Kick-off memo: air conditioner for electrical control cabinets

Machine builders are putting more drives into closed control cabinets, and the cabinets can no longer shed the heat. They want an air conditioner that hangs on the outside of a cabinet wall. We plan 2,000 units a year. Processes and suppliers are open.

What it must do:
- Remove at least 1,800 W with 35 °C air both in the cabinet and in the room, running day and night.
- Keep the cabinet at IP54. Room air is dusty and must not mix with cabinet air.
- Get rid of condensate. No water may enter the cabinet, even with a blocked drain, and nothing may drip from cold surfaces in a room at 35 °C and 60% relative humidity.
- Let staff set the cabinet temperature from 25 to 40 °C at the front, and show it there.

What it must fit:
- The wall is 1.5 mm steel sheet. We may cut openings and bolt holes in it, and fitters can reach it from inside.
- Space on the wall: 520 mm wide and 1,200 mm high. The unit may stand out 340 mm from the wall. There is 500 mm of free aisle on its right.
- Mass: 65 kg at most.
- Riggers use M8 eye bolts to DIN 580 with 13 mm shanks. Any one eye must hold the whole unit.
- Supply: 230 V, 50 Hz, from inside the cabinet, behind a 10 A type C breaker.

Safety and upkeep:
- A finger of 12 mm must not reach a fan wheel or a live part, from the room or from the cabinet.
- Machine operators clean out the room dust every week. They have no tools, and should not need to pull harder than 25 N.
- Surfaces wetted by condensate must be washable with the unit still on the cabinet.

The designer's answer:

**Cooling with no temperature difference to use**

With 35 °C on both sides, an air-to-air heat exchanger moves 0 W. Thermoelectric modules could do it, but at a coefficient of performance near 0.6 they draw 1,800 / 0.6 = 3,000 W, or 13 A, from a 10 A supply. That leaves a compressor circuit.

I aim for 2,000 W with R134a, evaporating at 13 °C and condensing at 53 °C. A 16 cm³ rotary compressor at 47.5 rev/s moves 16 × 47.5 × 0.022 g/cm³ × 0.85 ≈ 14 g/s. At about 140 kJ/kg that is 2,000 W. Compressor, fans and controls take about 870 W. The inside fan's 85 W of that warms the cabinet air, which leaves 1,915 W of useful cooling, so the room air must carry away 1,915 + 870 ≈ 2,790 W.

**Two air loops, one behind the other**

Side by side, each loop would get less than 260 mm of the 520 mm width. A 250 mm fan wheel, which throws its air out all round, would have no room to do so. I put the loops one behind the other instead: a sealed duct 120 mm deep against the cabinet, and the room air in front. Both coils then have a fin face of 352 × 300 mm.

Backward-curved wheels suit this layout because they turn the air through 90° themselves. An axial fan would blow straight at the partition.

- Cabinet loop: a 220 mm wheel high on the back drives air down the duct and back through the evaporator. At an estimated 550 m³/h the air cools by 2,000 / 177 W/K = 11 K.
- Room loop: air enters the front grille, passes filter and condenser, rises behind a bulkhead to a 250 mm wheel and leaves through the top. At an estimated 750 m³/h it warms by 2,790 / 241 W/K = 12 K.

The condenser has three tube rows with 6.2 m² of fins, the evaporator two rows with 4.1 m². The top has only 0.030 m² of slots against 0.056 m² in the front, so air leaves at about 7 m/s. I accept that, because the duct takes the rear of the unit.

**Water that must go to the room**

The evaporator's fins end 26 mm before the outlet, over the open pan, and the outlet grille has a lip that drips into the pan. The pan's floor falls at least 2.5° from both ends to a sump.

A float switch could guard against a blocked drain, but it would stop the cooling and can itself fail. A second drain needs no power: a standpipe in the sump, its mouth 12.5 mm under the rim, with its own hose. Each hose ends in a duckbill valve, which lets water out and no air through.

Cold pipes in the room air get 5 mm of closed-cell foam. Its surface comes to about 35 − 22 × 0.38 = 27 °C, and the dew point is 26 °C.

The drain hoses get 8 mm. They are thicker than the pipes, and with water at 13 °C, 5 mm would leave the surface at 35 − 22 × 0.41 = 26 °C, where it sweats; 8 mm brings it to 35 − 22 × 0.28 = 29 °C. The capillary tube's end is near 13 °C too, 13 K under the dew point, and would sweat if it were bare. Foam tape wraps its coil and outlet leg, 5 mm thick round the cold turns, which gives about 35 − 22 × 0.31 = 28 °C if only the last turn is that cold. Were several turns side by side at 13 °C, the foam would work as a flat sheet, and at 35 − 22 × 0.46 = 25 °C it would sweat. Toward the pipe stay there is room for only 2.3 mm, but the turns there are still warm.

**Sealing against a thin wall**

Four bolts would carry 55 kg easily, but they would not seal. The soft gasket, squeezed from 10 to 6.5 mm, pushes back with about 0.035 N/mm² × 120,000 mm² = 4.2 kN, and a 1.5 mm wall bows between distant bolts. Doubling the pitch makes a strip bow sixteen times as far. So eighteen M8 bolts go in from inside the cabinet, at 200 mm pitch along the sides. Steel spacers set the squeeze, and closed-end rivet nuts keep the holes tight.

The bolts hold a lipped channel of 1.52 mm galvanised steel, the chassis, which carries everything else. Two blind M8 bosses in the duct roof take the eye bolts. Each is welded into a 4 mm plate. With 560 N on one eye, and no help from the roof sheet, a 2.66 mm plate would see 10,500 N mm / 68 mm³ = 155 MPa beside the boss. S235 yields at 235 MPa. It breaks at 360 MPa, only 2.3 times that stress, and a lifting point should have 4. At 4 mm the stress is 155 × (2.66 / 4)² = 69 MPa, and the steel breaks at 5.2 times that.

**Keeping the compressor's shake out of the joints**

The compressor floats on three hollow rubber mounts at an estimated 16 Hz. At 47.5 Hz they pass 1 / ((47.5/16)² − 1) = 13% of the shaking force. Hot gas and suction lines each run through a low loop that carries a rubber mass, and a clip on a sheet-metal stay holds each line before it reaches its coil.

**Dust, without a door**

A door that opens without tools needs hinges, a latch and another guard behind it. A flat filter that slides out through a slit in the right front chamfer needs none of these. Its frame is a 3 mm wire hoop, 405 × 295 mm, with nylon mesh. It travels 410 mm, within the 500 mm aisle. A foam pad in the upper track holds it with about 10 N.

**Power and control**

The unit draws 4.2 A. With a stalled compressor it draws 18.5 A, which is 1.85 times the 10 A slow fuse, so the compressor's self-resetting overload opens first. A steel box holds the power board, terminals and capacitors. A display board with three digits and four keys sits in a moulded controller on the front.

**Making 2,000 a year**

- Cover, chassis, tube sheets and outlet grille are turret-punched and bent. The cover's grille alone has 283 slots, which one or two punches repeat. The cover is 1.21 mm steel, powder-coated after its top and filter tracks are welded in.
- Other sheet parts are laser-cut and mostly bent, so they need no dies of their own. Apart from the two lifting plates, they keep to three gauges: 0.91, 1.21 and 1.52 mm.
- Fins do earn a die: 880 a unit is 1.76 million a year. Copper hairpins of 7.94 mm are laced through 8.15 mm holes, then expanded to 8.23 mm.
- The pan is welded 5052 aluminium, powder-coated after welding. Welding galvanised sheet would burn off the zinc just where water stands.
- Controller case, bezel and keys are injection-moulded in flame-retardant ABS. Flat foam parts, labels and lens are die-cut.

Compressor, fans, drier, valves, pressure switch, capacitors, hoses and fasteners are bought.

**Order of assembly**

1. Weld roof and base to the chassis; screw in and seal the finished pan.
2. Fit hoses with their foam, probe and evaporator, then close the duct with the partition.
3. Fit compressor and condenser, braze the pipes, screw on the pressure switch, test and charge.
4. Add foam sleeves, rubber masses, bulkhead, room fan and electrical box.
5. Fit inside fan and outlet grille from the back, then cover, filter and gasket.

**Check against the brief**

- Cooling of 1,800 W: to be tested. The calculation gives 1,915 W after the inside fan's heat; the 410 g charge will want trimming on the first unit.
- IP54 and separate air: to be tested. The gasket's outer frame is the place to watch. The wall is weakest at the bar between the two air openings, but a leak there only lets cold air slip back to the inside fan.
- Blocked drain: to be tested with water. The overflow's mouth lies below the rim. Drops blown off the fins need a trial as well: in air at 1.4 m/s a 3 mm drop drifts 12 of the 26 mm on its way down, but smaller ones go further. If any pass the grille, it needs a drop catcher.
- No dripping at 35 °C and 60%: missed as drawn, and to be tested once mended. With water at 13 °C, the pan's underside sweats, as its 5 mm of flat foam comes to 25 °C. It needs 8 mm, for 35 − 22 × 0.35 = 27 °C, and foam over its bare lugs and long edges. Its front wall also chills the partition's bare foot through thin tape, so that needs foam too. The drain valves' nuts and lower ends are bare too, and must be covered. The foam's margin on the cold pipes is under 1 K, and damper rooms will need thicker foam. On the drain hoses and the capillary tube's last turn it is about 2 K or more. There are two more places to watch: the ears of the hose clips, which lie only 2 mm under the foam's face and get a foam patch if they sweat; and the capillary's coil, whose wrap must be thicker if more than one turn runs cold.
- Temperature setting: to be tested. The hardware is there; the thermostat's program is still to be written.
- Space: met. It is 466 mm wide over the screw heads and 1,080 mm high, and stands out 301 mm with gasket and keys.
- Mass of 65 kg: to be tested. The estimate is 55 kg.
- One eye holds the unit: to be tested by a proof pull at the slant at which the unit hangs on one eye, as the sum above covers only a straight pull. The 13 mm shanks fit: 13 − 1.3 = 11.7 mm enters the 16 mm thread.
- 10 A supply: met, at 4.2 A running. The 18.5 A at start lies under the 50 A at which a 10 A type C breaker may trip at once.
- Finger of 12 mm: met. Air slots and the gaps in the inside fan's wire guard are 7 mm wide, the filter slits 10 mm.
- Dust cleaning: no tools needed; the pull of about 10 N is to be tested.
- Washing in place: not met yet. With four screws out, the outlet grille uncovers coil and pan through a 336 × 293 mm window. The coil's top 22 mm and its left 18 mm lie behind the panel, and the pan lies below the window, so a spray has to reach them. The price is that washing is done from inside the cabinet, which must be switched off. Spray thrown back could still wet the drives and give a shock later, so a splash hood that drains into the pan must take the grille's place during washing. How it seals on the chassis and lets the lance in has still to be worked out; whether a lance reaches every corner through it, and whether the drains keep up with the lance, has to be tried. The model below doesn't have the hood, and that holds up its release.
- Fan brackets and pipe loops are laid out to stay clear of running speeds. That is to be tested too.

design.py (build123d, millimetres) builds the pieces and their assembly, and ends with product, the parts list, where each made piece names the folder of its shop programs. Its other words: bodies: what moves as one, the first standing still; joins: how the copies of a body hold; joints: a tree, each at 0 in the pose drawn; after: joints that move first; holds_by: the pair that keeps a setting, or hand, or load; stops: copies that meet at the end of a range; followers: pushed along until they touch; springs: their two ends; cables: drawn only; order: each copy with the way it comes from, and how far; show: about six seconds of the product at work; stands: false if it is held, hung or bolted down; mounted: what a wall, door or bench holds; set: formed after fitting; comes_out: pulls right out; along: threaded on before the wire is fixed; in_place: wound, tied or threaded where it sits; yearly: how many are made in a year; spec: the ratings, loads, sizes and flows of such a product; turn: leaves its place by turning; drives: what moves each axis; tools: tool points with their payload; harnesses: wires and cables with their ends, holds and runs, cut to length; fills: oil, gas, sand, potting or vacuum in a vessel, not drawn. Part 1 of 5:

FILE: design.py
"""Side-mounted air conditioner for electrical cabinets: 2,000 W of cooling, R134a, 230 V. The mounting face lies on y = 0."""

import math

from build123d import *


# ---------------------------------------------------------------- sizes
# Names that end in _DEPTH are measured forward from the mounting face.
THIN, SHEET, HEAVY = 0.91, 1.21, 1.52  # sheet gauges
BEND_R, CORNER_GAP = 1.5, 0.3
M4_HOLE, M8_HOLE = 4.5, 8.5
WIDE_HOLE, PILOT = 5, 3.2  # clearance across bends, and pilot, for ST4.2 screws and M4 studs
STANDOFF_D, STANDOFF_H = 4.2, 10
FOAM = 5  # duct insulation

# cover
WIDTH, DEPTH, HEIGHT, CHAMFER = 460, 290, 1080, 27
HALF = WIDTH / 2
INSIDE_DEPTH = DEPTH - SHEET
SLOT_L, SLOT_H, SLOT_PITCH, ROW_PITCH, END_SLOT_L = 30, 7, 33.5, 10, 13
GRILLE_COLUMNS, GRILLE_ROWS, GRILLE_Z = 10, 27, 595
EXHAUST_COLUMNS, EXHAUST_ROWS, EXHAUST_DEPTH = 11, 13, 208  # room air leaves through the top
SLIT_Z, SLIT_H, SLIT_W = 438, 307, 10  # filter slit in each chamfer: 6.2 clear along the filter's way
SLIT_EDGE = 4.5  # its distance from the front corner
COVER_SCREW_DEPTH, COVER_SCREW_PITCH, COVER_HOLE = 16, 315, 6
COVER_SCREWS = [(-COVER_SCREW_DEPTH, HEIGHT / 2 + (k - 1.5) * COVER_SCREW_PITCH) for k in range(4)]
COVER_EARTH, COVER_STUD = (-80, 225), (-160, 295)  # earth tab, and the stud for the loom's clip
LABEL_W, LABEL_T, LABEL_DEPTH = 116, 0.2, 199
WARNING_H, WARNING_Z, NOTICE_H, NOTICE_Z = 67, 704, 120, 607

# filter
FILTER_W, FILTER_H, FILTER_R, FILTER_RIGHT, FILTER_DEPTH = 405, 295, 5, 210, 282.5  # over its wire frame
FILTER_WIRE, MESH_T = 3, 0.5
BINDING_T, BINDING_W, BINDING_PINCH = 0.3, 12, 30  # tape sewn round the wire: width from the wire's axis, and the angle at which it closes on the mesh
LONG_BINDING_L = FILTER_W - FILTER_WIRE - 2 * FILTER_R  # four straight lengths leave the corners bare
SHORT_BINDING_L = FILTER_H - FILTER_WIRE - 2 * BINDING_W - 1
TRACK_Z = SLIT_Z + 0.5
FILTER_X, FILTER_Z = FILTER_RIGHT - FILTER_W / 2, TRACK_Z + BINDING_T + FILTER_H / 2
TAB_OUT, TAB_H, TAB_T, TAB_R = 15, 42, 0.6, 6
TAB_LAP = BINDING_W + FILTER_WIRE / 2  # sewn on with the binding
TRACK_FOOT, TRACK_LIP, TRACK_GAP = 14, 15, 8.5
TRACK_HALF = FILTER_W - FILTER_RIGHT
FILTER_TRAVEL = 410
PAD_L, PAD_W, PAD_T, PAD_GAP = 100, 5, 6, 4.3  # foam in the upper track holds the filter home with about 10 N

# controller, in its own frame: z = 0 on the cover's face, z toward the user
CONTROL_X, CONTROL_Z = -141, 180
BEZEL_W, BEZEL_H, BEZEL_T, BEZEL_R, BEZEL_FALL = 98, 45, 3.5, 2.5, 1
BEZEL_WALL, RIM_H, RIM_T, RIM_PLAY, ROOT_R = 1.5, 4, 1, 0.6, 0.4
LENS_W, LENS_H, LENS_T = 92, 33, 0.5
KEY_D, KEY_PROUD, KEY_PLAY, KEY_TRAVEL, KEY_COLLAR = 9, 0.8, 0.4, 0.25, 1
KEY_FLOAT = 0.3  # between collar and bezel, so that no tolerance holds a switch down
COLLAR_TOP = BEZEL_T - BEZEL_WALL - KEY_FLOAT
KEYS = [(x, y) for y in (7.5, -7.5) for x in (21.5, 33.5)]
CUTOUT_W, CUTOUT_H, CASE_WALL, CASE_BACK, DRAFT = 90, 37, 2, 15, 1
CASE_NIP = 0.2  # the case's bosses end so short that its rim meets the cover first
DIGITS_X, DIGITS_W, DIGITS_H, DIGITS_T, DIGITS_PLAY = -13, 37.6, 19, 8, 1  # three-digit 0.56 in LED display
PCB, DISPLAY_W, DISPLAY_H, DISPLAY_TOP = 1.6, 85, 33, -5.5
BOSS_D, BOSS_PILOT, BOARD_HOLE, BOARD_R = 6, 2.3, 3.2, 1
DISPLAY_SCREWS, CASE_SCREWS = [(-38, 12), (11.5, -12)], [(-38, -12), (11.5, 12)]
PLUG_X, PLUG_W, PLUG_H = -38, 9, 16  # opening for the display lead
SWITCH_W, SWITCH_BODY, SWITCH_H, SWITCH_BUTTON, SWITCH_SUNK = 6, 3.5, 5, 3.5, 0.8

# chassis
NUT_M5 = dict(d=5, hole=7, head=10, head_t=1, length=12, thread=5.5)  # blind rivet nuts
NUT_M8 = dict(d=8, hole=11, head=16, head_t=1.5, length=22.5, thread=14, closed=True)
CHASSIS_HALF = HALF - SHEET - NUT_M5["head_t"]
BAY_HALF = CHASSIS_HALF - HEAVY
CHASSIS_H, DUCT_DEPTH, LIP = 1077, 120, 18
LIP_SCREW_X = 219
BAY_W, BAY_D = 2 * BAY_HALF, DUCT_DEPTH - 2 * HEAVY
BASE_Z, BASE_DEPTH, BASE_FRONT_HALF = 22, 288, 198
RIB_DEPTHS, RIB_L, RIB_W, RIB_H, RIB_FOOT = (122, 198), 430, 30, 16, 14
VENT_X, VENT_DEPTH, VENT_COLUMNS, VENT_ROWS = -90, 255, 5, 3  # air for the compressor's shell
ROOF_H = 20
LIFT_NUTS, LIFT_HOLE = [(x, -95) for x in (-180, 180)], 10  # for two DIN 580 M8 eyes, whose 13 mm shanks engage 11.7
LIFT_D, LIFT_L, LIFT_PLAY, LIFT_TOP = 22.225, 25, 0.3, HEIGHT - SHEET - 0.1  # the coated cover top lies on the lifting nuts
LIFT_TAP, LIFT_TAP_L, LIFT_DRILL, LIFT_DRILL_L = 8, 16, 6.8, 19
DOUBLER_W, DOUBLER_D, DOUBLER_T = 80, 106, 4
# Eighteen M8 x 25 bolts from inside the cabinet keep the gasket's outer frame squeezed by 25% or more on a wall of 1.5.
MOUNT_X, MOUNT_BAR_X, MOUNT_Z, MOUNT_PITCH, MOUNT_ROWS = 209, 85, 56, 200, 6
MOUNT_ZS = [MOUNT_Z + k * MOUNT_PITCH for k in range(MOUNT_ROWS)]
NUT_ROOM = 20  # sheets that lie on the chassis are notched round a mounting nut's collar
GASKET_T, GASKET_L = 10, 1075  # soft closed-cell EPDM, 35 kPa at most at 35% of squeeze
GASKET_W, GASKET_HOLE, GASKET_BAR_Z, GASKET_BUTT = 38, 18, 754, 1
SPACER_D, SPACER_L = 20, 5  # spacers on the mounting nuts stop the gasket at 35% of squeeze
GASKET_BAR_ZS = (MOUNT_ZS[0], GASKET_BAR_Z, MOUNT_ZS[-1])
MOUNT_NUTS = [(s * MOUNT_X, z) for s in (1, -1) for z in MOUNT_ZS] + [(s * MOUNT_BAR_X, z) for z in GASKET_BAR_ZS for s in (1, -1)]

# cabinet air duct
SILL_Z, SEALANT_LEG, RIM_BEAD = 392, 9, 2.5
PAN_HALF, PAN_RIM, PAN_R = 224.5, 415, 2
PAN_PLAY, PAN_SPACER_D = 3, 10  # the welded pan is swung level with this play, which two spacers behind it then fill
PAN_D = BAY_D - PAN_PLAY
PAN_DEPTH = DUCT_DEPTH - HEAVY - PAN_D / 2
SUMP_Z, SUMP_W, PAN_FALL = 388, 30, 12  # the floor falls to the sump from both ends, by 2.5 degrees or more
PAN_SCREW_Z, PAN_FRONT_SCREW_X, PAN_BACK_SCREW_X, PAN_LUG = 382, 217, 170, 15  # the screws sit in dry lugs under the floor
PAN_BACK_SCREW_Z, PAN_SLOT_L = 345, 7  # the long rear lugs give 1 either way in depth, the slots in the chassis' lips 1.4 across
BAFFLE_PLAY, BAFFLE_LIP, BAFFLE_GAP, WEEP = 1, 16, 8.5, 4
OUTLET_W, OUTLET_Z, OUTLET_TOP, OUTLET_ROWS = 336, 425, 718, 25  # with the outlet grille off, coil, pan and drain are washed through this window
OUTLET_SCREW_ZS, OUTLET_LAP, DRIP_LIP, DRIP_HALF, DRIP_SLOPE = (-131, 131), 10, 14, 160, 30
FAN_WINDOW_W, FAN_WINDOW_H, FAN_PLATE_W, FAN_PLATE_H = 340, 234, 370, 250  # the inside fan comes out on its plate, through a cut-out of 376 x 260 in the cabinet
FAN_PLATE_SCREW_X, FAN_PLATE_SCREW_ZS = 178, (-90, 90)
DRAIN_X, DRAIN_DEPTH, OVERFLOW_DEPTH, STUB_D, STUB_WALL, STUB_L = 60, 22, 56, 12.7, 1, 45
OVERFLOW_RISE = 13  # the second stub is a standpipe: it takes the water 12 mm under the pan's rim if the drain is blocked
DRAINS = [(DRAIN_X, -depth) for depth in (DRAIN_DEPTH, OVERFLOW_DEPTH)]
HOSE_D, HOSE_BORE, HOSE_L, HOSE_LAP, HOSE_CLIP_W = 16, 12, 340, 20, 8
CHECK_BODY, CHECK_THREAD_L, SPIGOT_L = 20, 9, 19.5  # duckbill valves in the base let water out and no air through
HOSE_Z = BASE_Z - HEAVY + CHECK_BODY
HOSE_CLIP_ZS = (HOSE_Z + HOSE_CLIP_W / 2, HOSE_Z + HOSE_L - 1.5 * HOSE_CLIP_W)
HOSE_FOAM, HOSE_SLEEVE_Z = 8, BASE_Z + 5  # the hoses' foam stands on the valves' nuts
PARTITION_FOLD, PARTITION_SILL, LINER_HALF, SEAL_W = 12, 26, 209, 15
SIDE_LINER_W, SIDE_LINER_DEPTH = 88, 72
LINER_Z = PAN_RIM + 3
LINER_H = CHASSIS_H - ROOF_H - LINER_Z - 1
NOTCH_W, NOTCH_Z, PUTTY_T = 14, 466, 3  # both evaporator pipes leave the duct here
DUCT_GROMMETS = [(-163, 432), (-138, 432)]
PROBE_AT, PROBE_D, PROBE_L, PROBE_PLUG = (-195, 905), 5, 25, (-208, -38, 825)

# room air side
RAIL_DEPTH, RAIL_WEB_X, RAIL_LIP_X, RAIL_SCREW_X, RAIL_Z, RAIL_TOP = 180, 212, 188, 198, 407, 1042
PARTITION_SCREW_ZS, BULKHEAD_SCREW_ZS = (420, 620, 820, 1020), (791, 848, 905, 962, 1019)
DECK_Z, BULKHEAD_TOP, BULKHEAD_HALF, DECK_LIP, DECK_LIP_HALF, DECK_CORNER = 766, 1045, 227.5, 20, 200, 18
BULKHEAD_DEPTH = RAIL_DEPTH + HEAVY
DECK_GROMMET = (-198, -200)
STRIP_W, COIL_SEAL_T, LIP_SEAL_T, LIP_GAP = 12, 12, 6, 4.2  # foam strips, squeezed by about 30%, keep air from going round the coils
CORNER_SEAL_W, CORNER_SEAL_D, CORNER_GRIP = 36, 59, 1  # foam blocks shut the two corners beside the condenser's floor

# fans: backward-curved wheels on external-rotor motors; z = 0 is the motor's mounting face
ROOM_FAN = dict(d=250, high=84, eye=172, blades=11, z=905, amps=0.7, half=157)  # half: of its bracket, over the end legs
INSIDE_FAN = dict(d=220, high=71, eye=159, blades=11, z=905, amps=0.4, half=145)
MOTOR_FLANGE_D, MOTOR_FLANGE_H, MOTOR_CIRCLE, MOTOR_THREAD_L = 74, 14, 58, 10
BELL_D, BELL_Z, BELL_TOP, WHEEL_Z, WHEEL_WALL, SHROUD_RISE = 92, 16, 60, 22, 2, 14
BEARING_BORE, BEARING_D, BEARING_W, BEARING_ZS = 8, 22, 7, (8, 45)  # 608
RING_H, RING_LAP, RING_GAP, RING_T, RING_R, RING_D, RING_CIRCLE = 18, 2, 2.5, 1, 14, 228, 212
# On its bracket and the sheet that carries it, each fan's lowest mode lies near 60 Hz, above the fans' 42 and 43 and the compressor's 47.5.
BRACKET_W, BRACKET_FLANGE, BRACKET_KNEE_R, BRACKET_RELIEF = 120, 17, 10, 5
END_LEG_W, SIDE_LEG_W, BRACKET_FOOT, STUD_OUT, STUD_PITCH, STUD_HOLE = 72, 26, 22, 12, 52, 5.5
FAN_LEAD_Z, TIE_XS, BRACKET_GROMMET_Z = 7, (-75, -112), 14
ROOM_FAN_PLUG, INSIDE_FAN_PLUG = (-192, -228, 908), (-177, -72, 862)
GUARD_WIRE, GUARD_PITCH, GUARD_RINGS = 2, 9, 10

# coils: 5/16 in tube on a 25 x 21.65 pattern
TUBE_D, TUBE_WALL, TUBE_PITCH, TUBE_ROW, TUBES = 7.938, 0.4, 25, 21.65, 12
FIN_T, FIN_PITCH, FINS = 0.15, 2, 88  # each row is two packs of 0.15 foil
FIN_H, PACK_L = TUBES * TUBE_PITCH, FINS * FIN_PITCH
COIL_HALF = PACK_L + 0.5
TUBE_END, TUBE_TURN = COIL_HALF + 13.5, COIL_HALF + 5  # the brazed mouths stand 12 off the tube sheet and face away from it
TUBE_HOLE, EXPANDED_D, EXPANDED_HALF = 8.15, 8.23, COIL_HALF + 3  # the tubes are laced with 0.21 of play, and expanded 0.08 into the collars
TUBE_SHEET_H, TUBE_COLLAR, EAR_Z = 340, 1.5, 162
CUP_L, FLARE, BRAZE_GAP, FITTING_WALL = 7, 0.7, 0.05, 0.6  # each hairpin's end is belled to a cup, with a flare that takes the filler
BEND_NECK = 2  # a return bend's legs stand straight so far out of their cups
CONDENSER = dict(at=Vector(0, -RAIL_DEPTH, GRILLE_Z), rows=3, first=43, web=97, foot=31, ear=RAIL_SCREW_X - COIL_HALF, closed=(-1, 1), casing=(-20, -75))
# The evaporator stands 26 mm off its outlet. Air leaves it at 1.4 m/s, in which a 3 mm drop drifts 12 mm while it falls the coil's height.
EVAPORATOR = dict(at=Vector(-10, -HEAVY, 590), rows=2, first=37, web=84, foot=22, ear=13, closed=(1,), casing=(-20, -60))
BAFFLE_DEPTH, BAFFLE_TOP = EVAPORATOR["first"] + 1.5 * TUBE_ROW, EVAPORATOR["at"].Z - FIN_H / 2 - BAFFLE_GAP
TIE_HOLE_ZS, TIE_BAR = (155, 32, -91), 4  # ties through these holes hold the inside fan's lead on the edge of the evaporator's left sheet
EDGING_T, EDGING_LAP = 0.8, 3  # a grommet strip covers that edge
CASING_Z = FIN_H / 2 + 0.5  # plates over both coils and under the condenser make the air cross every row
FLOOR_BACK, FLOOR_LIP, CAP_LIP = RAIL_DEPTH - DUCT_DEPTH - THIN - LIP_GAP, 16, 36

# rolling-piston compressor of 15.7 cm3; z = 0 under its foot plate
MOUNT_H, MOUNT_SEAT, MOUNT_D, MOUNT_NECK, MOUNT_CAP, SLEEVE_D = 26.5, 20, 30, 18, 24, 9
MOUNT_BORE, MOUNT_HOLLOW, MOUNT_HOLLOW_H, SLEEVE_L = 11, 20, 13, 28  # the rubber floats: 1 mm round the sleeve and 1.5 under the washer; about 16 Hz
COMPRESSOR_AT = Vector(50, -160, BASE_Z + MOUNT_SEAT)
SHELL_D, SHELL_WALL, SHELL_BOTTOM, SHELL_TOP, DISCHARGE_TOP = 122, 3, -12, 250, 280
FOOT_R, FOOT_T, FOOT_W, FOOT_ANGLES = 88, 3, 36, (60, 180, 300)
CAN_X, CAN_D, CAN_Z, CAN_H, CAN_CORNER, SUCTION_TOP, ELBOW_D = 95, 50, 85, 150, 15, 255, 12.7  # suction accumulator
PUMP_Z, PUMP_H, PUMP_BORE, THROW, SHAFT_D, OIL_GAP = 30, 25, 54, 4, 16, 0.05
CORE_Z, CORE_H, ROTOR_D, AIR_GAP, END_TURNS = 110, 80, 60, 0.5, 22
VANE_ANGLE, VANE_L, VANE_T, VANE_SPRING_D, VANE_SEAT = 28, 20, 4, 9, 57
VANE_TIP = PUMP_BORE / 2 - 2 * THROW - OIL_GAP
PLATE_D, PLATE_T, HUB_D, PORT_D, PORT_R, PORT_ANGLE = 90, 8, 28, 7, 25, 46  # bearing plates and discharge port
REED_L, REED_W, REED_T, REED_LIFT, REED_RIVET, MUFFLER_D, MUFFLER_H = 20, 10, 0.3, 2, 3, 78, 16
CAP_X, CAP_LEFT, CAP_RIGHT, CAP_FRONT, CAP_BACK, CAP_H, CAP_WALL, CAP_GRIP_X = -30, -30, 20, -34, 66, 32, 1.5, -16  # terminal cover, about its stud
PINS_Y, OVERLOAD_Y, SHELL_CORNER = 17, -18, 10
COMPRESSOR_TAGS, TAG_TOP = [(CAP_X + x, PINS_Y + y) for x, y in ((-4, -7), (7, 0), (-4, 7))], 16
OVERLOAD_TAGS, SHELL_EARTH = [(0, -4.5), (0, 4.5)], (CAP_X - 11, -3)
WASHER_T = 1.6

# refrigerant pipes: outside, wall, bend radius
GAS_TUBE, SUCTION_TUBE, DISCHARGE_TUBE = (9.525, 0.7, 16), (11.112, 0.7, 22), (7.938, 0.7, 20)
LIQUID_TUBE, FEED_TUBE, ELBOW_TUBE = (6.35, 0.7, 13), (4.8, 0.8, 10), (TUBE_D, 0.7, 16)
# At 35 C inside and out, 14 g/s evaporates at 13 C and condenses at 53 C; 1.2 m of 1.6 bore meters it.
CAPILLARY_D, CAPILLARY_WALL, CAPILLARY_R, CAPILLARY_TURNS, CAPILLARY_PITCH, CAPILLARY_Z = 3, 0.7, 32, 5.5, 3.5, 220
LAP, REDUCER_L = 10, 6
DUCT_PIPE_X, HOT_PIPE_X, HOT_RISER_X, LIQUID_PIPE_X = 202, 217, 160, 213
RETURN_DEPTH, RETURN_RISER_X, RETURN_RISER_DEPTH = 145, 160, 85  # the sleeved loop clears the chassis' lip by 11
LOOP_Z, RISER_Z, SUCTION_Z, DISCHARGE_Z, LIQUID_Z, FEED_Z = 85, 200, 345, 355, 372, 270
DRIER_D, DRIER_L, DRIER_Z = 19, 100, 245
DRIER_X = DUCT_PIPE_X - CAPILLARY_TURNS * CAPILLARY_PITCH
VALVE_Z, BRANCH_HOLE = 140, 4
SADDLE_L, SADDLE_WALL, SADDLE_NECK, SADDLE_TOP = 24, 1.2, 9.5, 18  # each branch stands on a saddle that is brazed round half its pipe
NIPPLE_D, NIPPLE_PITCH, NIPPLE_TOP, NIPPLE_CONE = 11.1, 1.27, 36, 3  # SAE J513 1/4 in flare, 7/16-20 UNF
NIPPLE_FLATS, NIPPLE_HEX_H, FLARE_NUT_Z, FLARE_NUT_FLATS, FLARE_NUT_H = 12, 5, 25, 14, 13
# Two stays keep the compressor's shake off the coils' joints. One hangs on the condenser, and also carries drier and capillary.
STAY_X, STAY_BACK_DEPTH, STAY_RIB, STAY_W, STAY_EDGE, STAY_SCREW_ZS = COIL_HALF + SHEET, 187, 14, 31, 8, (450, 500)
PIPE_CLIP_Z, DRIER_CLIP_Z, STAY_LEG, STAY_HOLE_Z = 390, 310, 20, 11
RETURN_STAY_X, RETURN_STAY_W, RETURN_STAY_Z, RETURN_CLIP_D = 227, 20, 355, 17.5  # the return pipe's clip closes over its sleeve
# A rubber mass at the foot of each loop keeps its two lowest modes under 38 Hz, a fifth below the compressor's 47.5; the third lies above 75.
DAMPER_D, HOT_DAMPER_L, RETURN_DAMPER_L, RETURN_DAMPER_Z, DAMPER_GRIP, DAMPER_SLIT = 52, 24, 50, 130, 0.5, 6
WRAP_T, WRAP_GAP, SILL_NOTCH_W = 6, 3, 24
FEED_NECK_Z, RETURN_NECK_Z = 380, 350  # neck sleeves reach so far down from the partition, 100 clear of the last brazes
PRESSURE_RUN, PRESSURE_D, PRESSURE_TOP = 45, 17, 59  # high-pressure switch on the discharge pipe

# electrics
SUPPLY_AMPS, COMPRESSOR_AMPS = 4.2, 2.9
BOX_X, BOX_Z, BOX_W, BOX_H, BOX_D, BOX_LIP = -107, 192, 180, 224, 70, 16
# in the box's frame: x right, y up, z forward from the chassis
BOX_STUDS = [(-76, 92), (-76, -96), (24, -98), (78, 2)]
LID_SCREWS = [(s * 60, u * (BOX_H / 2 + 9)) for s in (-1, 1) for u in (-1, 1)]
CORD_AT, EARTH_AT, FAN_EARTH_AT = (-48, -87), (-48, -57), (-6, 80)
BOX_WINDOWS = [((-48, -73), 34, 60), (FAN_EARTH_AT, 34, 22)]  # gland and earth studs stand on the chassis itself
NUT_H, LUG_T, EARTH_WASHER_T, EARTH_LUGS = 4.6, 0.8, 0.8, {EARTH_AT: 3, FAN_EARTH_AT: 2}
GLAND_D, GLAND_HOLE, CORD_D = 16, 16.2, 7.1  # M16 x 1.5
FAN_GLAND_D, FAN_GLAND_HOLE, GLAND_THREAD_L = 12, 12.2, 8  # M12 x 1.5
POWER_AT, POWER_W, POWER_H, POWER_EDGE, POWER_MIDDLE = (-24, 15), 120, 90, 5, 18
POWER_HOLES = [(x, u * (POWER_H / 2 - POWER_EDGE)) for x in (POWER_EDGE - POWER_W / 2, POWER_MIDDLE, POWER_W / 2 - POWER_EDGE) for u in (-1, 1)]
FUSE_PEG, FUSE_PEG_D = (29.25, -22), 2.7  # the board's hole for the locating peg of the main fuse's holder
TERMINAL_AT, POLES, POLE_PITCH, TERMINAL_W, TERMINAL_H, TERMINAL_WEB = (2, -72), 3, 10, 19, 15.5, 7.5
TERMINAL_HOLES = [(s * (POLES / 2 - 1) * POLE_PITCH, 0) for s in (-1, 1)]
RUN_CAP_X, RUN_CAP_OUT, RUN_CAP_D, RUN_CAP_H = 62, 36, 40, 94
RUN_CAP_TAGS = [(x, y) for x in (-8, 8) for y in (-4, 4)]
ROOM_CAP = dict(at=(68, 18), turn=-90, size=(47, 34, 20))
INSIDE_CAP = dict(at=(39, 92), turn=180, size=(37, 28, 17))
CAP_EAR, CAP_EAR_T = 6, 2
GROMMET_HOLE, GROMMET_BORE, GROMMET_D, GROMMET_OUT = 14, 10, 17, 48
SNUG_BORE = 7  # grommets in the walls that part two air streams
TOP_GROMMETS, TOP_GLANDS, BOTTOM_GROMMETS = {"Probe": -70, "Pressure switch": -48}, {"Room fan": -24, "Inside fan": 12.5}, {"Display": -70, "Cover earth": -24}
CLIP_W, CLIP_T, CLIP_REACH = 10, 1.2, 8
LEAD_D, DISPLAY_LEAD_D, SENSOR_LEAD_D, LOOM_D = 5.7, 5.4, 4.1, 9
LIP_CLIP, RAIL_CLIP_Z = (-215, 345), 412  # they hold the room fan's lead clear of the edges of the chassis' left lip and of the rail
BULKHEAD_CLIP = (-172, 856)
SILL_CLIP_DEPTH, SILL_CLIP_XS = PARTITION_SILL - CLIP_W / 2, (-170, -104, -82)  # under the edge of the partition's sill: probe, inside fan, pressure switch
SILL_LOOP = 25  # how far the leads swing out round the sill
RELIEF_Y, RELIEF_FLATS, RELIEF_BORE, RELIEF_HEAD, RELIEF_TAIL = 34, 12.6, 8, 7.2, 10.8  # a split bush grips the compressor's lead
ANCHOR_W, ANCHOR_H = 19, 4.5  # self-adhesive mounts for cable ties
WELD_STUD_L, WELD_FLANGE_D, WELD_FLANGE_T = 10, 5.5, 0.8  # ISO 13918 PT, M4
TIE_W, TIE_T, TIE_PLAY = 2.5, 1, 0.2

CUT = Mode.SUBTRACT
UP = (Align.CENTER, Align.CENTER, Align.MIN)
DOWN = (Align.CENTER, Align.CENTER, Align.MAX)


# ---------------------------------------------------------------- sketches and places
def front(depth):
    """The upright plane so far before the mounting face: x right, y up, z forward."""
    return Plane.XZ.offset(depth)


def folded(plane, points, t, radius=BEND_R):
    """Section of a bent sheet. The points run along one face, with the metal on their left."""
    points = [Vector(p) for p in points]
    ways = [(b - a).normalized() for a, b in zip(points, points[1:])]
    lefts = [Vector(-w.Y, w.X) for w in ways]
    with BuildSketch(plane) as section:
        with BuildLine():
            for face in (0, t):
                here = points[0] + lefts[0] * face
                for corner, a, b in zip(points[1:], lefts, lefts[1:]):
                    to_centre = radius + t if a.cross(b).Z > 0 else -radius
                    centre, r = corner + (a + b) * (to_centre / (1 + a.dot(b))), face - to_centre
                    Line(here, centre + a * r)
                    here = centre + b * r
                    ThreePointArc(centre + a * r, centre + (a + b).normalized() * r, here)
                Line(here, points[-1] + lefts[-1] * face)
            for k in (0, -1):
                Line(points[k], points[k] + lefts[k] * t)
        make_face()
    return section.sketch


def circles(plane, points, d):
    with BuildSketch(plane) as sketch:
        with Locations(*points):
            Circle(d / 2)
    return sketch.sketch


def oblongs(plane, points, w, h, r=0):
    with BuildSketch(plane) as sketch:
        with Locations(*points):
            RectangleRounded(w, h, r) if r else Rectangle(w, h)
    return sketch.sketch


def hexagon(z, flats):
    with BuildSketch(Plane.XY.offset(z)) as sketch:
        RegularPolygon(flats / 2, 6, major_radius=False)
    return sketch.sketch


def grip_hole(plane, at):
    """The hole with two flats that a split cord grip snaps into."""
    with BuildSketch(plane) as sketch:
        with Locations(at):
            Circle(GROMMET_HOLE / 2)
            Rectangle(RELIEF_FLATS, GROMMET_D, mode=Mode.INTERSECT)
    return sketch.sketch


def profile(points):
    """Half section of a round piece, as (radius, z)."""
    with BuildSketch(Plane.XZ) as sketch:
        Polygon(*points, align=None)
    return sketch.sketch


def slot_places(centre, columns, rows):
    """Middles of the whole slots of a field in brick bond, and of the short ones that end every second row."""
    whole, short = [], []
    end = ((columns - 1) * SLOT_PITCH + SLOT_L - END_SLOT_L) / 2
    for row in range(rows):
        y, count = centre[1] + (row - (rows - 1) / 2) * ROW_PITCH, columns - row % 2
        whole += [(centre[0] + (k - (count - 1) / 2) * SLOT_PITCH, y) for k in range(count)]
        short += [(centre[0] + s * end, y) for s in (-1, 1) if row % 2]
    return whole, short


def slot_field(plane, centre, columns, rows):
    with BuildSketch(plane) as field:
        for places, length in zip(slot_places(centre, columns, rows), (SLOT_L, END_SLOT_L)):
            with Locations(*places):
                Rectangle(length, SLOT_H)
    return field.sketch


def polar(r, angle):
    return r * math.cos(math.radians(angle)), r * math.sin(math.radians(angle))


def square_on(circle):
    return [polar(circle / 2, 45 + 90 * k) for k in range(4)]


def shifted(points, x, y):
    return [(u + x, v + y) for u, v in points]


def both_sides(x, zs):
    return [(s * x, z) for s in (-1, 1) for z in zs]


def tube_at(coil, row, k):
    """y and z of a tube in its coil. Row 0 is the rear one, tube 0 the lowest."""
    return -coil["first"] - row * TUBE_ROW, (k - (TUBES - 1) / 2 + (-1) ** row / 4) * TUBE_PITCH


def tube_end(coil, row, k):
    return coil["at"] + Vector(TUBE_END, *tube_at(coil, row, k))


def across(a, b):
    """The place of a U that joins two tube ends."""
    return Plane((a + b) / 2, x_dir=b - a, z_dir=(1, 0, 0)).location


def hairpin_places(coil):
    return [across(tube_end(coil, row, k), tube_end(coil, row, k + 1)) for row in range(coil["rows"]) for k in range(0, TUBES, 2)]


def return_places(coil, crossings):
    """One circuit: along each row, and over to the next row at the tubes named."""
    along = [across(tube_end(coil, row, k), tube_end(coil, row, k + 1)) for row in range(coil["rows"]) for k in range(1, TUBES - 1, 2)]
    return along + [across(tube_end(coil, row, k), tube_end(coil, row + 1, k)) for row, k in enumerate(crossings)]


def pack_places(coil):
    """Every second row is turned over, which staggers the tubes."""
    start = (FIN_PITCH - FIN_T) / 2
    return [Pos(coil["at"] + Vector(x, tube_at(coil, row, 0)[0], 0)) * Plane.YZ.location * Rot(0, 0, 180 * row) for row in range(coil["rows"]) for x in (start - PACK_L, start)]


def ears(coil):
    return shifted(both_sides(COIL_HALF + coil["ear"], (-EAR_Z, EAR_Z)), coil["at"].X, coil["at"].Z)


def casing_holes(coil):
    return [(y, side * EAR_Z) for side in coil["closed"] for y in coil["casing"]]


def casing_screws(coil):
    return [Pos(coil["at"] + Vector(s * (COIL_HALF + SHEET), y, z)) * Rot(0, 90 * s, 0) for s in (-1, 1) for y, z in casing_holes(coil)]


def fan_reach(fan):
    """From the plate that carries the inlet ring to the motor's mounting face."""
    return fan["high"] + RING_H - RING_LAP


def bracket_studs(fan):
    """Two under each end leg of a fan's bracket, one under each side leg."""
    x, y = fan["half"] - BRACKET_RELIEF - SIDE_LEG_W / 2, BRACKET_W / 2 + STUD_OUT
    return both_sides(fan["half"] + STUD_OUT, (-STUD_PITCH / 2, STUD_PITCH / 2)) + both_sides(x, (-y, y))


HOT_IN, LIQUID_OUT = tube_end(CONDENSER, 0, TUBES - 1), tube_end(CONDENSER, 2, 0)
FEED_IN, GAS_OUT = tube_end(EVAPORATOR, 0, 0), tube_end(EVAPORATOR, 1, 0)
STAY_DEPTH = -HOT_IN.Y - GAS_TUBE[0] / 2 - CLIP_T
DRIER_DEPTH = STAY_DEPTH + CLIP_T + DRIER_D / 2
CAPILLARY_DEPTH, FEED_DEPTH = DRIER_DEPTH - CAPILLARY_R, DRIER_DEPTH - 2 * CAPILLARY_R
DISCHARGE_PORT = COMPRESSOR_AT + Vector(0, 0, DISCHARGE_TOP - LAP)
SUCTION_PORT = COMPRESSOR_AT + Vector(CAN_X, 0, SUCTION_TOP - LAP)
# An elbow joins each 3/8 in pipe to its coil: its long leg stands in the condenser's cup, its short one in the evaporator's.
ELBOW_LONG, ELBOW_SHORT = HOT_PIPE_X - HOT_IN.X + CUP_L, DUCT_PIPE_X - GAS_OUT.X + CUP_L
ELBOW_ROUTE = [(0, 0, 0), (ELBOW_LONG, 0, 0), (ELBOW_LONG, 0, -ELBOW_SHORT)]
# Corners of each pipe's centre line, the way the refrigerant flows. The two low loops take up the compressor's shake.
DISCHARGE_ROUTE = [DISCHARGE_PORT, (DISCHARGE_PORT.X, DISCHARGE_PORT.Y, DISCHARGE_Z), (HOT_RISER_X, HOT_IN.Y, DISCHARGE_Z), (HOT_RISER_X, HOT_IN.Y, RISER_Z - LAP)]
HOT_ROUTE = [(HOT_RISER_X, HOT_IN.Y, RISER_Z), (HOT_RISER_X, HOT_IN.Y, LOOP_Z), (HOT_PIPE_X, HOT_IN.Y, LOOP_Z), (HOT_PIPE_X, HOT_IN.Y, HOT_IN.Z - ELBOW_SHORT + LAP)]
LIQUID_ROUTE = [LIQUID_OUT, (LIQUID_PIPE_X, LIQUID_OUT.Y, LIQUID_OUT.Z), (LIQUID_PIPE_X, LIQUID_OUT.Y, LIQUID_Z),
                (DRIER_X, -DRIER_DEPTH, LIQUID_Z), (DRIER_X, -DRIER_DEPTH, DRIER_Z + DRIER_L - LAP)]
FEED_ROUTE = [(DUCT_PIPE_X, -FEED_DEPTH, FEED_Z), (DUCT_PIPE_X, -FEED_DEPTH, FEED_IN.Z), (DUCT_PIPE_X, FEED_IN.Y, FEED_IN.Z), FEED_IN]
RETURN_ROUTE = [(DUCT_PIPE_X, GAS_OUT.Y - ELBOW_LONG + LAP, GAS_OUT.Z), (DUCT_PIPE_X, -RETURN_DEPTH, GAS_OUT.Z), (DUCT_PIPE_X, -RETURN_DEPTH, LOOP_Z),
                (RETURN_RISER_X, -RETURN_RISER_DEPTH, LOOP_Z), (RETURN_RISER_X, -RETURN_RISER_DEPTH, RISER_Z)]
SUCTION_ROUTE = [(RETURN_RISER_X, -RETURN_RISER_DEPTH, RISER_Z - LAP), (RETURN_RISER_X, -RETURN_RISER_DEPTH, SUCTION_Z), (SUCTION_PORT.X, SUCTION_PORT.Y, SUCTION_Z), SUCTION_PORT]
FEED_NECK_ROUTE, RETURN_NECK_ROUTE = ([(x, -DUCT_DEPTH - THIN - PUTTY_T, z), (x, y, z), (x, y, end)]
                                      for (x, y, z), end in ((FEED_ROUTE[1], FEED_NECK_Z), (RETURN_ROUTE[1], RETURN_NECK_Z)))
RETURN_SLEEVE_ROUTE = [RETURN_NECK_ROUTE[-1], *RETURN_ROUTE[2:4], SUCTION_ROUTE[0]]
SUCTION_SLEEVE_ROUTE = [*SUCTION_ROUTE[:3], SUCTION_PORT + Vector(0, 0, LAP)]
HIGH_VALVE, LOW_VALVE = Vector(HOT_RISER_X, HOT_IN.Y, VALVE_Z), Vector(DUCT_PIPE_X, -RETURN_DEPTH, VALVE_Z)
PRESSURE_AT = Vector(DISCHARGE_ROUTE[1]) + (Vector(DISCHARGE_ROUTE[2]) - Vector(DISCHARGE_ROUTE[1])).normalized() * PRESSURE_RUN
PIPE_CLIP, DRIER_CLIP = (HOT_PIPE_X - GAS_TUBE[0] / 2 - CLIP_REACH, PIPE_CLIP_Z), (DRIER_X + DRIER_D / 2 + CLIP_REACH, DRIER_CLIP_Z)
STAY_SCREWS = [(CONDENSER["casing"][0] - RAIL_DEPTH, z) for z in STAY_SCREW_ZS]
CAPILLARY_TIE = Vector((DRIER_X + DUCT_PIPE_X) / 2, -CAPILLARY_DEPTH, CAPILLARY_Z + CAPILLARY_R)
CORNER_SEAL = Vector((COIL_HALF + RAIL_WEB_X - SHEET) / 2, -(DUCT_DEPTH + RAIL_DEPTH) / 2, GRILLE_Z - TUBE_SHEET_H / 2)
RETURN_STAY_DEPTH = RETURN_DEPTH - RETURN_CLIP_D / 2 - CLIP_T
RETURN_CLIP_X = DUCT_PIPE_X + RETURN_CLIP_D / 2 + CLIP_REACH

FEET = shifted([polar(FOOT_R, a) for a in FOOT_ANGLES], COMPRESSOR_AT.X, COMPRESSOR_AT.Y)
PROBE_STUD = (PROBE_AT[0] + PROBE_D / 2 + CLIP_REACH, PROBE_AT[1])
INSIDE_FAN_STUDS, ROOM_FAN_STUDS = (shifted(bracket_studs(fan), 0, fan["z"]) for fan in (INSIDE_FAN, ROOM_FAN))
GUARD_SCREWS, RING_STUDS = shifted(square_on(RING_CIRCLE), 0, INSIDE_FAN["z"]), shifted(square_on(RING_CIRCLE), 0, ROOM_FAN["z"])
FAN_PLATE_HOLES = both_sides(FAN_PLATE_SCREW_X, FAN_PLATE_SCREW_ZS)
FAN_PLATE_SCREWS = shifted(FAN_PLATE_HOLES, 0, INSIDE_FAN["z"])
CHASSIS_STUDS = [*ears(EVAPORATOR), *shifted(BOX_STUDS, BOX_X, BOX_Z), PROBE_STUD]
CORD_HOLE, *EARTH_STUDS = shifted([CORD_AT, *EARTH_LUGS], BOX_X, BOX_Z)
POWER_POSTS, TERMINAL_POSTS = shifted(POWER_HOLES, *POWER_AT), shifted(TERMINAL_HOLES, *TERMINAL_AT)
OUTLET_SCREWS = shifted(both_sides(FAN_PLATE_SCREW_X, OUTLET_SCREW_ZS), 0, EVAPORATOR["at"].Z)
PAN_FRONT_SCREWS, PAN_BACK_SCREWS = both_sides(PAN_FRONT_SCREW_X, [PAN_SCREW_Z]), both_sides(PAN_BACK_SCREW_X, [PAN_BACK_SCREW_Z])
RETURN_STAY_SCREW = (LIP_SCREW_X, RETURN_STAY_Z - STAY_HOLE_Z)
CONDENSER_ANCHORS, PARTITION_ANCHORS = [(-196, z) for z in (700, 600, 500)], [(x, 422) for x in (40, -20)]
LOOM_X = BOX_X + sum(BOTTOM_GROMMETS.values()) / 2
BASE_ANCHOR, BASE_CLIP = (LOOM_X, -RIB_DEPTHS[0], BASE_Z), (LOOM_X + LOOM_D / 2 + CLIP_REACH, -RIB_DEPTHS[1])  # the screw's point lies inside the rib


# ---------------------------------------------------------------- cover and filter
COVER_PLAN = [(-HALF, 0), (-HALF, CHAMFER - DEPTH), (CHAMFER - HALF, -DEPTH), (HALF - CHAMFER, -DEPTH), (HALF, CHAMFER - DEPTH), (HALF, 0)]


def make_cover():
    with BuildPart() as cover:
        extrude(folded(Plane.XY, COVER_PLAN, SHEET), HEIGHT)
        for s in (-1, 1):
            corner = Plane((s * (HALF - CHAMFER), -DEPTH, 0), x_dir=(1, s, 0), z_dir=(s, -1, 0))
            extrude(oblongs(corner, [(s * (SLIT_EDGE + SLIT_W / 2), SLIT_Z + SLIT_H / 2)], SLIT_W, SLIT_H), -SHEET, mode=CUT)
        extrude(circles(Plane.YZ, COVER_SCREWS, COVER_HOLE), HALF, both=True, mode=CUT)
        extrude(oblongs(front(DEPTH), [(CONTROL_X, CONTROL_Z)], CUTOUT_W, CUTOUT_H), -SHEET, mode=CUT)
        extrude(slot_field(front(DEPTH), (0, GRILLE_Z), GRILLE_COLUMNS, GRILLE_ROWS), -SHEET, mode=CUT)
    return cover.part


def make_cover_top():
    side, flat = HALF - SHEET, HALF - CHAMFER - SHEET * math.tan(math.radians(22.5))
    knee = side - flat - INSIDE_DEPTH
    with BuildPart() as top:
        with BuildSketch() as plan:
            Polygon((-side, 0), (-side, knee), (-flat, -INSIDE_DEPTH), (flat, -INSIDE_DEPTH), (side, knee), (side, 0), align=None)
            fillet(plan.vertices().sort_by(Axis.Y)[:4], BEND_R)
        extrude(amount=SHEET)
        extrude(circles(Plane.XY, LIFT_NUTS, LIFT_HOLE), SHEET, mode=CUT)  # for lifting eyes
        extrude(slot_field(Plane.XY, (0, -EXHAUST_DEPTH), EXHAUST_COLUMNS, EXHAUST_ROWS), SHEET, mode=CUT)
    return top.part


def make_lower_filter_track():
    """y = 0 on the cover's inner face, z = 0 on the face that the filter slides on."""
    start = SHEET + BEND_R - TRACK_HALF
    with BuildPart() as track:
        extrude(folded(Plane.YZ.offset(start), [(TRACK_GAP, TRACK_LIP), (TRACK_GAP, 0), (0, 0), (0, -TRACK_FOOT)], THIN), TRACK_HALF - start)
        stop = [(-TRACK_HALF, 1), (-TRACK_HALF, TRACK_GAP), (start, TRACK_GAP)]  # the lip's end is turned in to stop the filter
        extrude(folded(Plane.XY.offset(2 * BEND_R), stop, THIN), TRACK_LIP - 2 * BEND_R)
    return track.part


def make_upper_filter_track():
    with BuildPart() as track:
        mirror(make_lower_filter_track(), about=Plane.XY)
    return track.part


def make_filter_frame():
    """A wire hoop, butt-welded in the middle of its lower side; z = 0 on the wire's axis."""
    w, h = FILTER_W - FILTER_WIRE, FILTER_H - FILTER_WIRE
    with BuildPart() as frame:
        sweep(circles(Plane.YZ, [(-h / 2, 0)], FILTER_WIRE), oblongs(Plane.XY, [(0, 0)], w, h, FILTER_R).wire())
    return frame.part


def make_binding(length):
    """Tape round the wire, which runs along x. Its two edges pinch the mesh, toward +y."""
    r, pinch = (FILTER_WIRE + BINDING_T) / 2, math.radians(BINDING_PINCH)
    slope = (FILTER_WIRE - MESH_T - 2 * r * (1 - math.cos(pinch))) / math.sin(pinch)
    with BuildPart() as binding:
        with BuildSketch(Plane.YZ):
            with BuildLine():
                face = Line((BINDING_W, r), (0, r))
                wrap = JernArc(face @ 1, face % 1, r, 180 + BINDING_PINCH)
                rise = PolarLine(wrap @ 1, slope, BINDING_PINCH)
                turn = JernArc(rise @ 1, rise % 1, r, -BINDING_PINCH)
                Line(turn @ 1, (BINDING_W, (turn @ 1).Y))
            trace(line_width=BINDING_T)
        extrude(amount=length / 2, dir=(1, 0, 0), both=True)
    return binding.part


def make_long_binding():
    return make_binding(LONG_BINDING_L)


def make_short_binding():
    return make_binding(SHORT_BINDING_L)


def make_pad(w, h, t, r=0):
    """A plain piece cut from film, mesh or foam."""
    with BuildPart() as pad:
        extrude(oblongs(Plane.XY, [(0, 0)], w, h, r), t)
    return pad.part


def make_filter_mesh():
    return make_pad(FILTER_W - 2 * FILTER_WIRE, FILTER_H - 2 * FILTER_WIRE, MESH_T, FILTER_R - FILTER_WIRE / 2)


def make_filter_tab():
    """Webbing; x = 0 on the frame's edge."""
    with BuildPart() as tab:
        with BuildSketch() as outline:
            with Locations(((TAB_OUT - TAB_LAP) / 2, 0)):
                Rectangle(TAB_OUT + TAB_LAP, TAB_H)
            fillet(outline.vertices().group_by(Axis.X)[-1], TAB_R)
        extrude(amount=TAB_T)
    return tab.part


def make_filter_pad():
    return make_pad(PAD_L, PAD_W, PAD_T)


def make_warning_label():
    return make_pad(LABEL_W, WARNING_H, LABEL_T, 5)


def make_notice_label():
    return make_pad(LABEL_W, NOTICE_H, LABEL_T, 5)


# ---------------------------------------------------------------- controller
def make_bezel_body(inset):
    """The bezel's outside, or the hollow that lies so far inside it. The face falls away above and below the lens."""
    with BuildPart() as body:
        extrude(oblongs(Plane.XY, [(0, 0)], BEZEL_W - 2 * inset, BEZEL_H - 2 * inset, BEZEL_R - inset), BEZEL_T - inset, taper=DRAFT)
        with BuildSketch(Plane.YZ):
            with Locations((0, BEZEL_T - inset)):
                Polygon((LENS_H / 2 + 1, 0), (BEZEL_H / 2, -BEZEL_FALL), (BEZEL_H / 2, 0), align=None)
            mirror(about=Plane.YZ)
        extrude(amount=BEZEL_W / 2, both=True, mode=CUT)
    return body.part


def make_bezel():
    under = Plane.XY.offset(BEZEL_T - BEZEL_WALL)
    boss_h, bosses = BEZEL_T - BEZEL_WALL - DISPLAY_TOP, DISPLAY_SCREWS + CASE_SCREWS
    rim_w, rim_l = CUTOUT_W - RIM_PLAY, CUTOUT_H - RIM_PLAY  # a rim locates it in the cover
    with BuildPart() as hollow:
        add(make_bezel_body(BEZEL_WALL))
        ceiling = hollow.faces().filter_by(lambda f: f.normal_at().Z > 0.5)
        fillet(ceiling.edges(), ROOT_R)
    with BuildPart() as bezel:
        add(make_bezel_body(0))
        add(hollow.part, mode=CUT)
        extrude(oblongs(under, [(0, 0)], rim_w, rim_l, 2), -RIM_H, taper=DRAFT)
        fillet(bezel.edges(Select.LAST).group_by(Axis.Z)[-1], ROOT_R)
        extrude(oblongs(under.offset(-RIM_H), [(0, 0)], rim_w - 2 * RIM_T, rim_l - 2 * RIM_T, 1), RIM_H, taper=DRAFT, mode=CUT)
        fillet(bezel.edges(Select.LAST).group_by(Axis.Z)[-1], ROOT_R)
        extrude(circles(under, bosses, BOSS_D), -boss_h, taper=DRAFT)
        fillet(bezel.edges(Select.LAST).group_by(Axis.Z)[-1], ROOT_R)
        extrude(circles(under.offset(-boss_h), bosses, BOSS_PILOT), boss_h, taper=0.6 * DRAFT, mode=CUT)
        fillet(bezel.edges(Select.LAST).group_by(Axis.Z)[-1], ROOT_R)
        extrude(oblongs(under, [(DIGITS_X, 0)], DIGITS_W + DIGITS_PLAY, DIGITS_H + DIGITS_PLAY, 1), BEZEL_WALL, mode=CUT)
        extrude(circles(under, KEYS, KEY_D + KEY_PLAY), BEZEL_WALL, mode=CUT)
    return bezel.part


def make_lens():
    with BuildPart() as lens:
        extrude(oblongs(Plane.XY, [(0, 0)], LENS_W, LENS_H, 1), LENS_T)
        extrude(circles(Plane.XY, KEYS, KEY_D + 2 * KEY_PLAY), LENS_T, mode=CUT)
    return lens.part


def make_key():
    """A cored cap whose collar stays behind the bezel and whose stem rests on the switch."""
    r, top, collar, tip = KEY_D / 2, BEZEL_T + LENS_T + KEY_PROUD, COLLAR_TOP, DISPLAY_TOP + SWITCH_H
    with BuildPart() as key:
        revolve(profile([(0, tip), (1.1, tip), (1.2, top - 1.5), (r - 1.3, top - 1.5), (r - 1.2, collar - KEY_COLLAR), (r + KEY_COLLAR, collar - KEY_COLLAR), (r + KEY_COLLAR, collar),
                         (r, collar), (r, top), (0, top)]), Axis.Z)
        fillet(key.edges().group_by(Axis.Z)[-1], 0.5)
    return key.part


def make_controller_case():
    """A cup that clamps the cover against the bezel; z = 0 on its rim."""
    deep = CASE_BACK - SHEET
    floor = Plane.XY.offset(CASE_WALL - deep)
    with BuildPart() as case:
        extrude(oblongs(Plane.XY, [(0, 0)], BEZEL_W, BEZEL_H, 4), -deep, taper=DRAFT)
        fillet(case.edges().group_by(Axis.Z)[0], 2.5)
        extrude(oblongs(Plane.XY, [(0, 0)], BEZEL_W - 2 * CASE_WALL, BEZEL_H - 2 * CASE_WALL, 2), CASE_WALL - deep, taper=DRAFT, mode=CUT)
        fillet(case.edges(Select.LAST).group_by(Axis.Z)[0], 1)
        extrude(circles(floor, CASE_SCREWS, BOSS_D), CASE_BACK - CASE_WALL + DISPLAY_TOP - PCB - CASE_NIP, taper=DRAFT)
        extrude(circles(Plane.XY, CASE_SCREWS, BOARD_HOLE), -deep, mode=CUT)
        extrude(oblongs(floor, [(PLUG_X, 0)], PLUG_W, PLUG_H, 1), -CASE_WALL, mode=CUT)
    return case.part


def make_board(w, h, holes):
    with BuildPart() as board:
        extrude(oblongs(Plane.XY, [(0, 0)], w, h, BOARD_R), PCB)
        extrude(circles(Plane.XY, holes, BOARD_HOLE), PCB, mode=CUT)
    return board.part


def make_display_board():
    return make_board(DISPLAY_W, DISPLAY_H, DISPLAY_SCREWS + CASE_SCREWS)


def make_power_board():
    with BuildPart() as board:
        add(make_board(POWER_W, POWER_H, POWER_HOLES))
        extrude(circles(Plane.XY, [FUSE_PEG], FUSE_PEG_D), PCB, mode=CUT)
    return board.part


def make_digits():
    return make_pad(DIGITS_W, DIGITS_H, DIGITS_T)


def make_key_switch():
    with BuildPart() as body:
        Box(SWITCH_W, SWITCH_W, SWITCH_BODY, align=UP)
        extrude(oblongs(Plane.XY, [(0, -2.25), (0, 2.25)], 9, 0.7), 0.3)  # solder tabs
        with Locations((0, 0, SWITCH_BODY)):
            Cylinder(SWITCH_BUTTON / 2 + 0.1, SWITCH_SUNK + KEY_TRAVEL, align=DOWN, mode=CUT)
    return body.part


def make_key_switch_button():
    with BuildPart() as button:
        with Locations((0, 0, SWITCH_H)):
            Cylinder(SWITCH_BUTTON / 2, SWITCH_H - SWITCH_BODY + SWITCH_SUNK, align=DOWN)
    return button.part

# ---------------------------------------------------------------- chassis and duct
def make_chassis():
    """A lipped channel: the back that bolts to the cabinet, and the duct's two sides."""
    x, lip = CHASSIS_HALF, CHASSIS_HALF - LIP
    with BuildPart() as chassis:
        extrude(folded(Plane.XY, [(lip, -DUCT_DEPTH), (x, -DUCT_DEPTH), (x, 0), (-x, 0), (-x, -DUCT_DEPTH), (-lip, -DUCT_DEPTH)], HEAVY), CHASSIS_H)
        extrude(oblongs(front(DUCT_DEPTH), [(0, 0)], WIDTH, 2 * (BASE_Z + 3)), -3 * HEAVY, mode=CUT)  # the base passes under the lips
        extrude(circles(Plane.YZ, COVER_SCREWS, NUT_M5["hole"]), HALF, both=True, mode=CUT)
        extrude(circles(front(DUCT_DEPTH), both_sides(LIP_SCREW_X, PARTITION_SCREW_ZS) + [LIP_CLIP, RETURN_STAY_SCREW], PILOT), -HEAVY, mode=CUT)
        with BuildSketch(front(DUCT_DEPTH)):
            with Locations(*PAN_FRONT_SCREWS):
                SlotOverall(PAN_SLOT_L, WIDE_HOLE)
        extrude(amount=-HEAVY, mode=CUT)
        for points, d in ((MOUNT_NUTS, NUT_M8["hole"]), (CHASSIS_STUDS + EARTH_STUDS, 4), (FAN_PLATE_SCREWS + OUTLET_SCREWS, PILOT), (PAN_BACK_SCREWS, WIDE_HOLE), ([CORD_HOLE], GLAND_HOLE)):
            extrude(circles(front(0), points, d), HEAVY, mode=CUT)
        extrude(oblongs(front(0), [(0, INSIDE_FAN["z"])], FAN_WINDOW_W, FAN_WINDOW_H), HEAVY, mode=CUT)
        extrude(oblongs(front(0), [(0, (OUTLET_Z + OUTLET_TOP) / 2)], OUTLET_W, OUTLET_TOP - OUTLET_Z), HEAVY, mode=CUT)
    return chassis.part


def make_outlet_grille():
    """The cold air outlet, screwed to the back of the chassis. Its drip lip reaches in over the pan."""
    knee, top, (reach, drop) = OUTLET_Z + 3, OUTLET_TOP + OUTLET_LAP, polar(DRIP_LIP, DRIP_SLOPE)
    with BuildPart() as grille:
        extrude(folded(Plane.YZ, [(-reach, knee - drop), (SHEET, knee), (SHEET, top)], SHEET), FAN_PLATE_W / 2, both=True)
        extrude(oblongs(front(0), both_sides(FAN_PLATE_W / 2, [knee - drop]), FAN_PLATE_W - 2 * DRIP_HALF, 2 * (drop + 3)), DRIP_LIP, both=True, mode=CUT)
        extrude(circles(front(0), OUTLET_SCREWS, WIDE_HOLE), -SHEET, mode=CUT)
        extrude(slot_field(front(0), (0, EVAPORATOR["at"].Z), GRILLE_COLUMNS, OUTLET_ROWS), -SHEET, mode=CUT)
    return grille.part


def make_base():
    """z = 0 on its floor; the flanges point down."""
    edge = 2 * HEAVY + BEND_R
    side, nose = BAY_HALF - edge, edge - BASE_DEPTH
    knee = nose + CHAMFER
    with BuildPart() as base:
        with BuildSketch():
            Polygon((-side, -edge), (-side, knee), (-BASE_FRONT_HALF, nose), (BASE_FRONT_HALF, nose), (side, knee), (side, -edge), align=None)
        extrude(amount=-HEAVY)
        extrude(folded(front(edge), [(BAY_HALF, -BASE_Z), (BAY_HALF, 0), (-BAY_HALF, 0), (-BAY_HALF, -BASE_Z)], HEAVY), -knee - edge)
        extrude(folded(Plane.YZ, [(-HEAVY, -BASE_Z), (-HEAVY, 0), (-2 * edge, 0)], HEAVY), side, both=True)
        extrude(folded(Plane.YZ, [(nose, 0), (-BASE_DEPTH, 0), (-BASE_DEPTH, -BASE_Z)], HEAVY), BASE_FRONT_HALF, both=True)
        extrude(circles(Plane.XY, FEET, 6), -HEAVY, mode=CUT)
        extrude(circles(Plane.XY, DRAINS, GLAND_HOLE), -HEAVY, mode=CUT)
        extrude(circles(Plane.XY, [BASE_CLIP], PILOT), -HEAVY, mode=CUT)
        extrude(slot_field(Plane.XY, (VENT_X, -VENT_DEPTH), VENT_COLUMNS, VENT_ROWS), -HEAVY, mode=CUT)
    return base.part


def make_base_rib():
    w, foot = RIB_W / 2, RIB_W / 2 + RIB_FOOT
    with BuildPart() as rib:
        extrude(folded(Plane.YZ, [(foot, 0), (w, 0), (w, -RIB_H), (-w, -RIB_H), (-w, 0), (-foot, 0)], HEAVY), RIB_L / 2, both=True)
    return rib.part
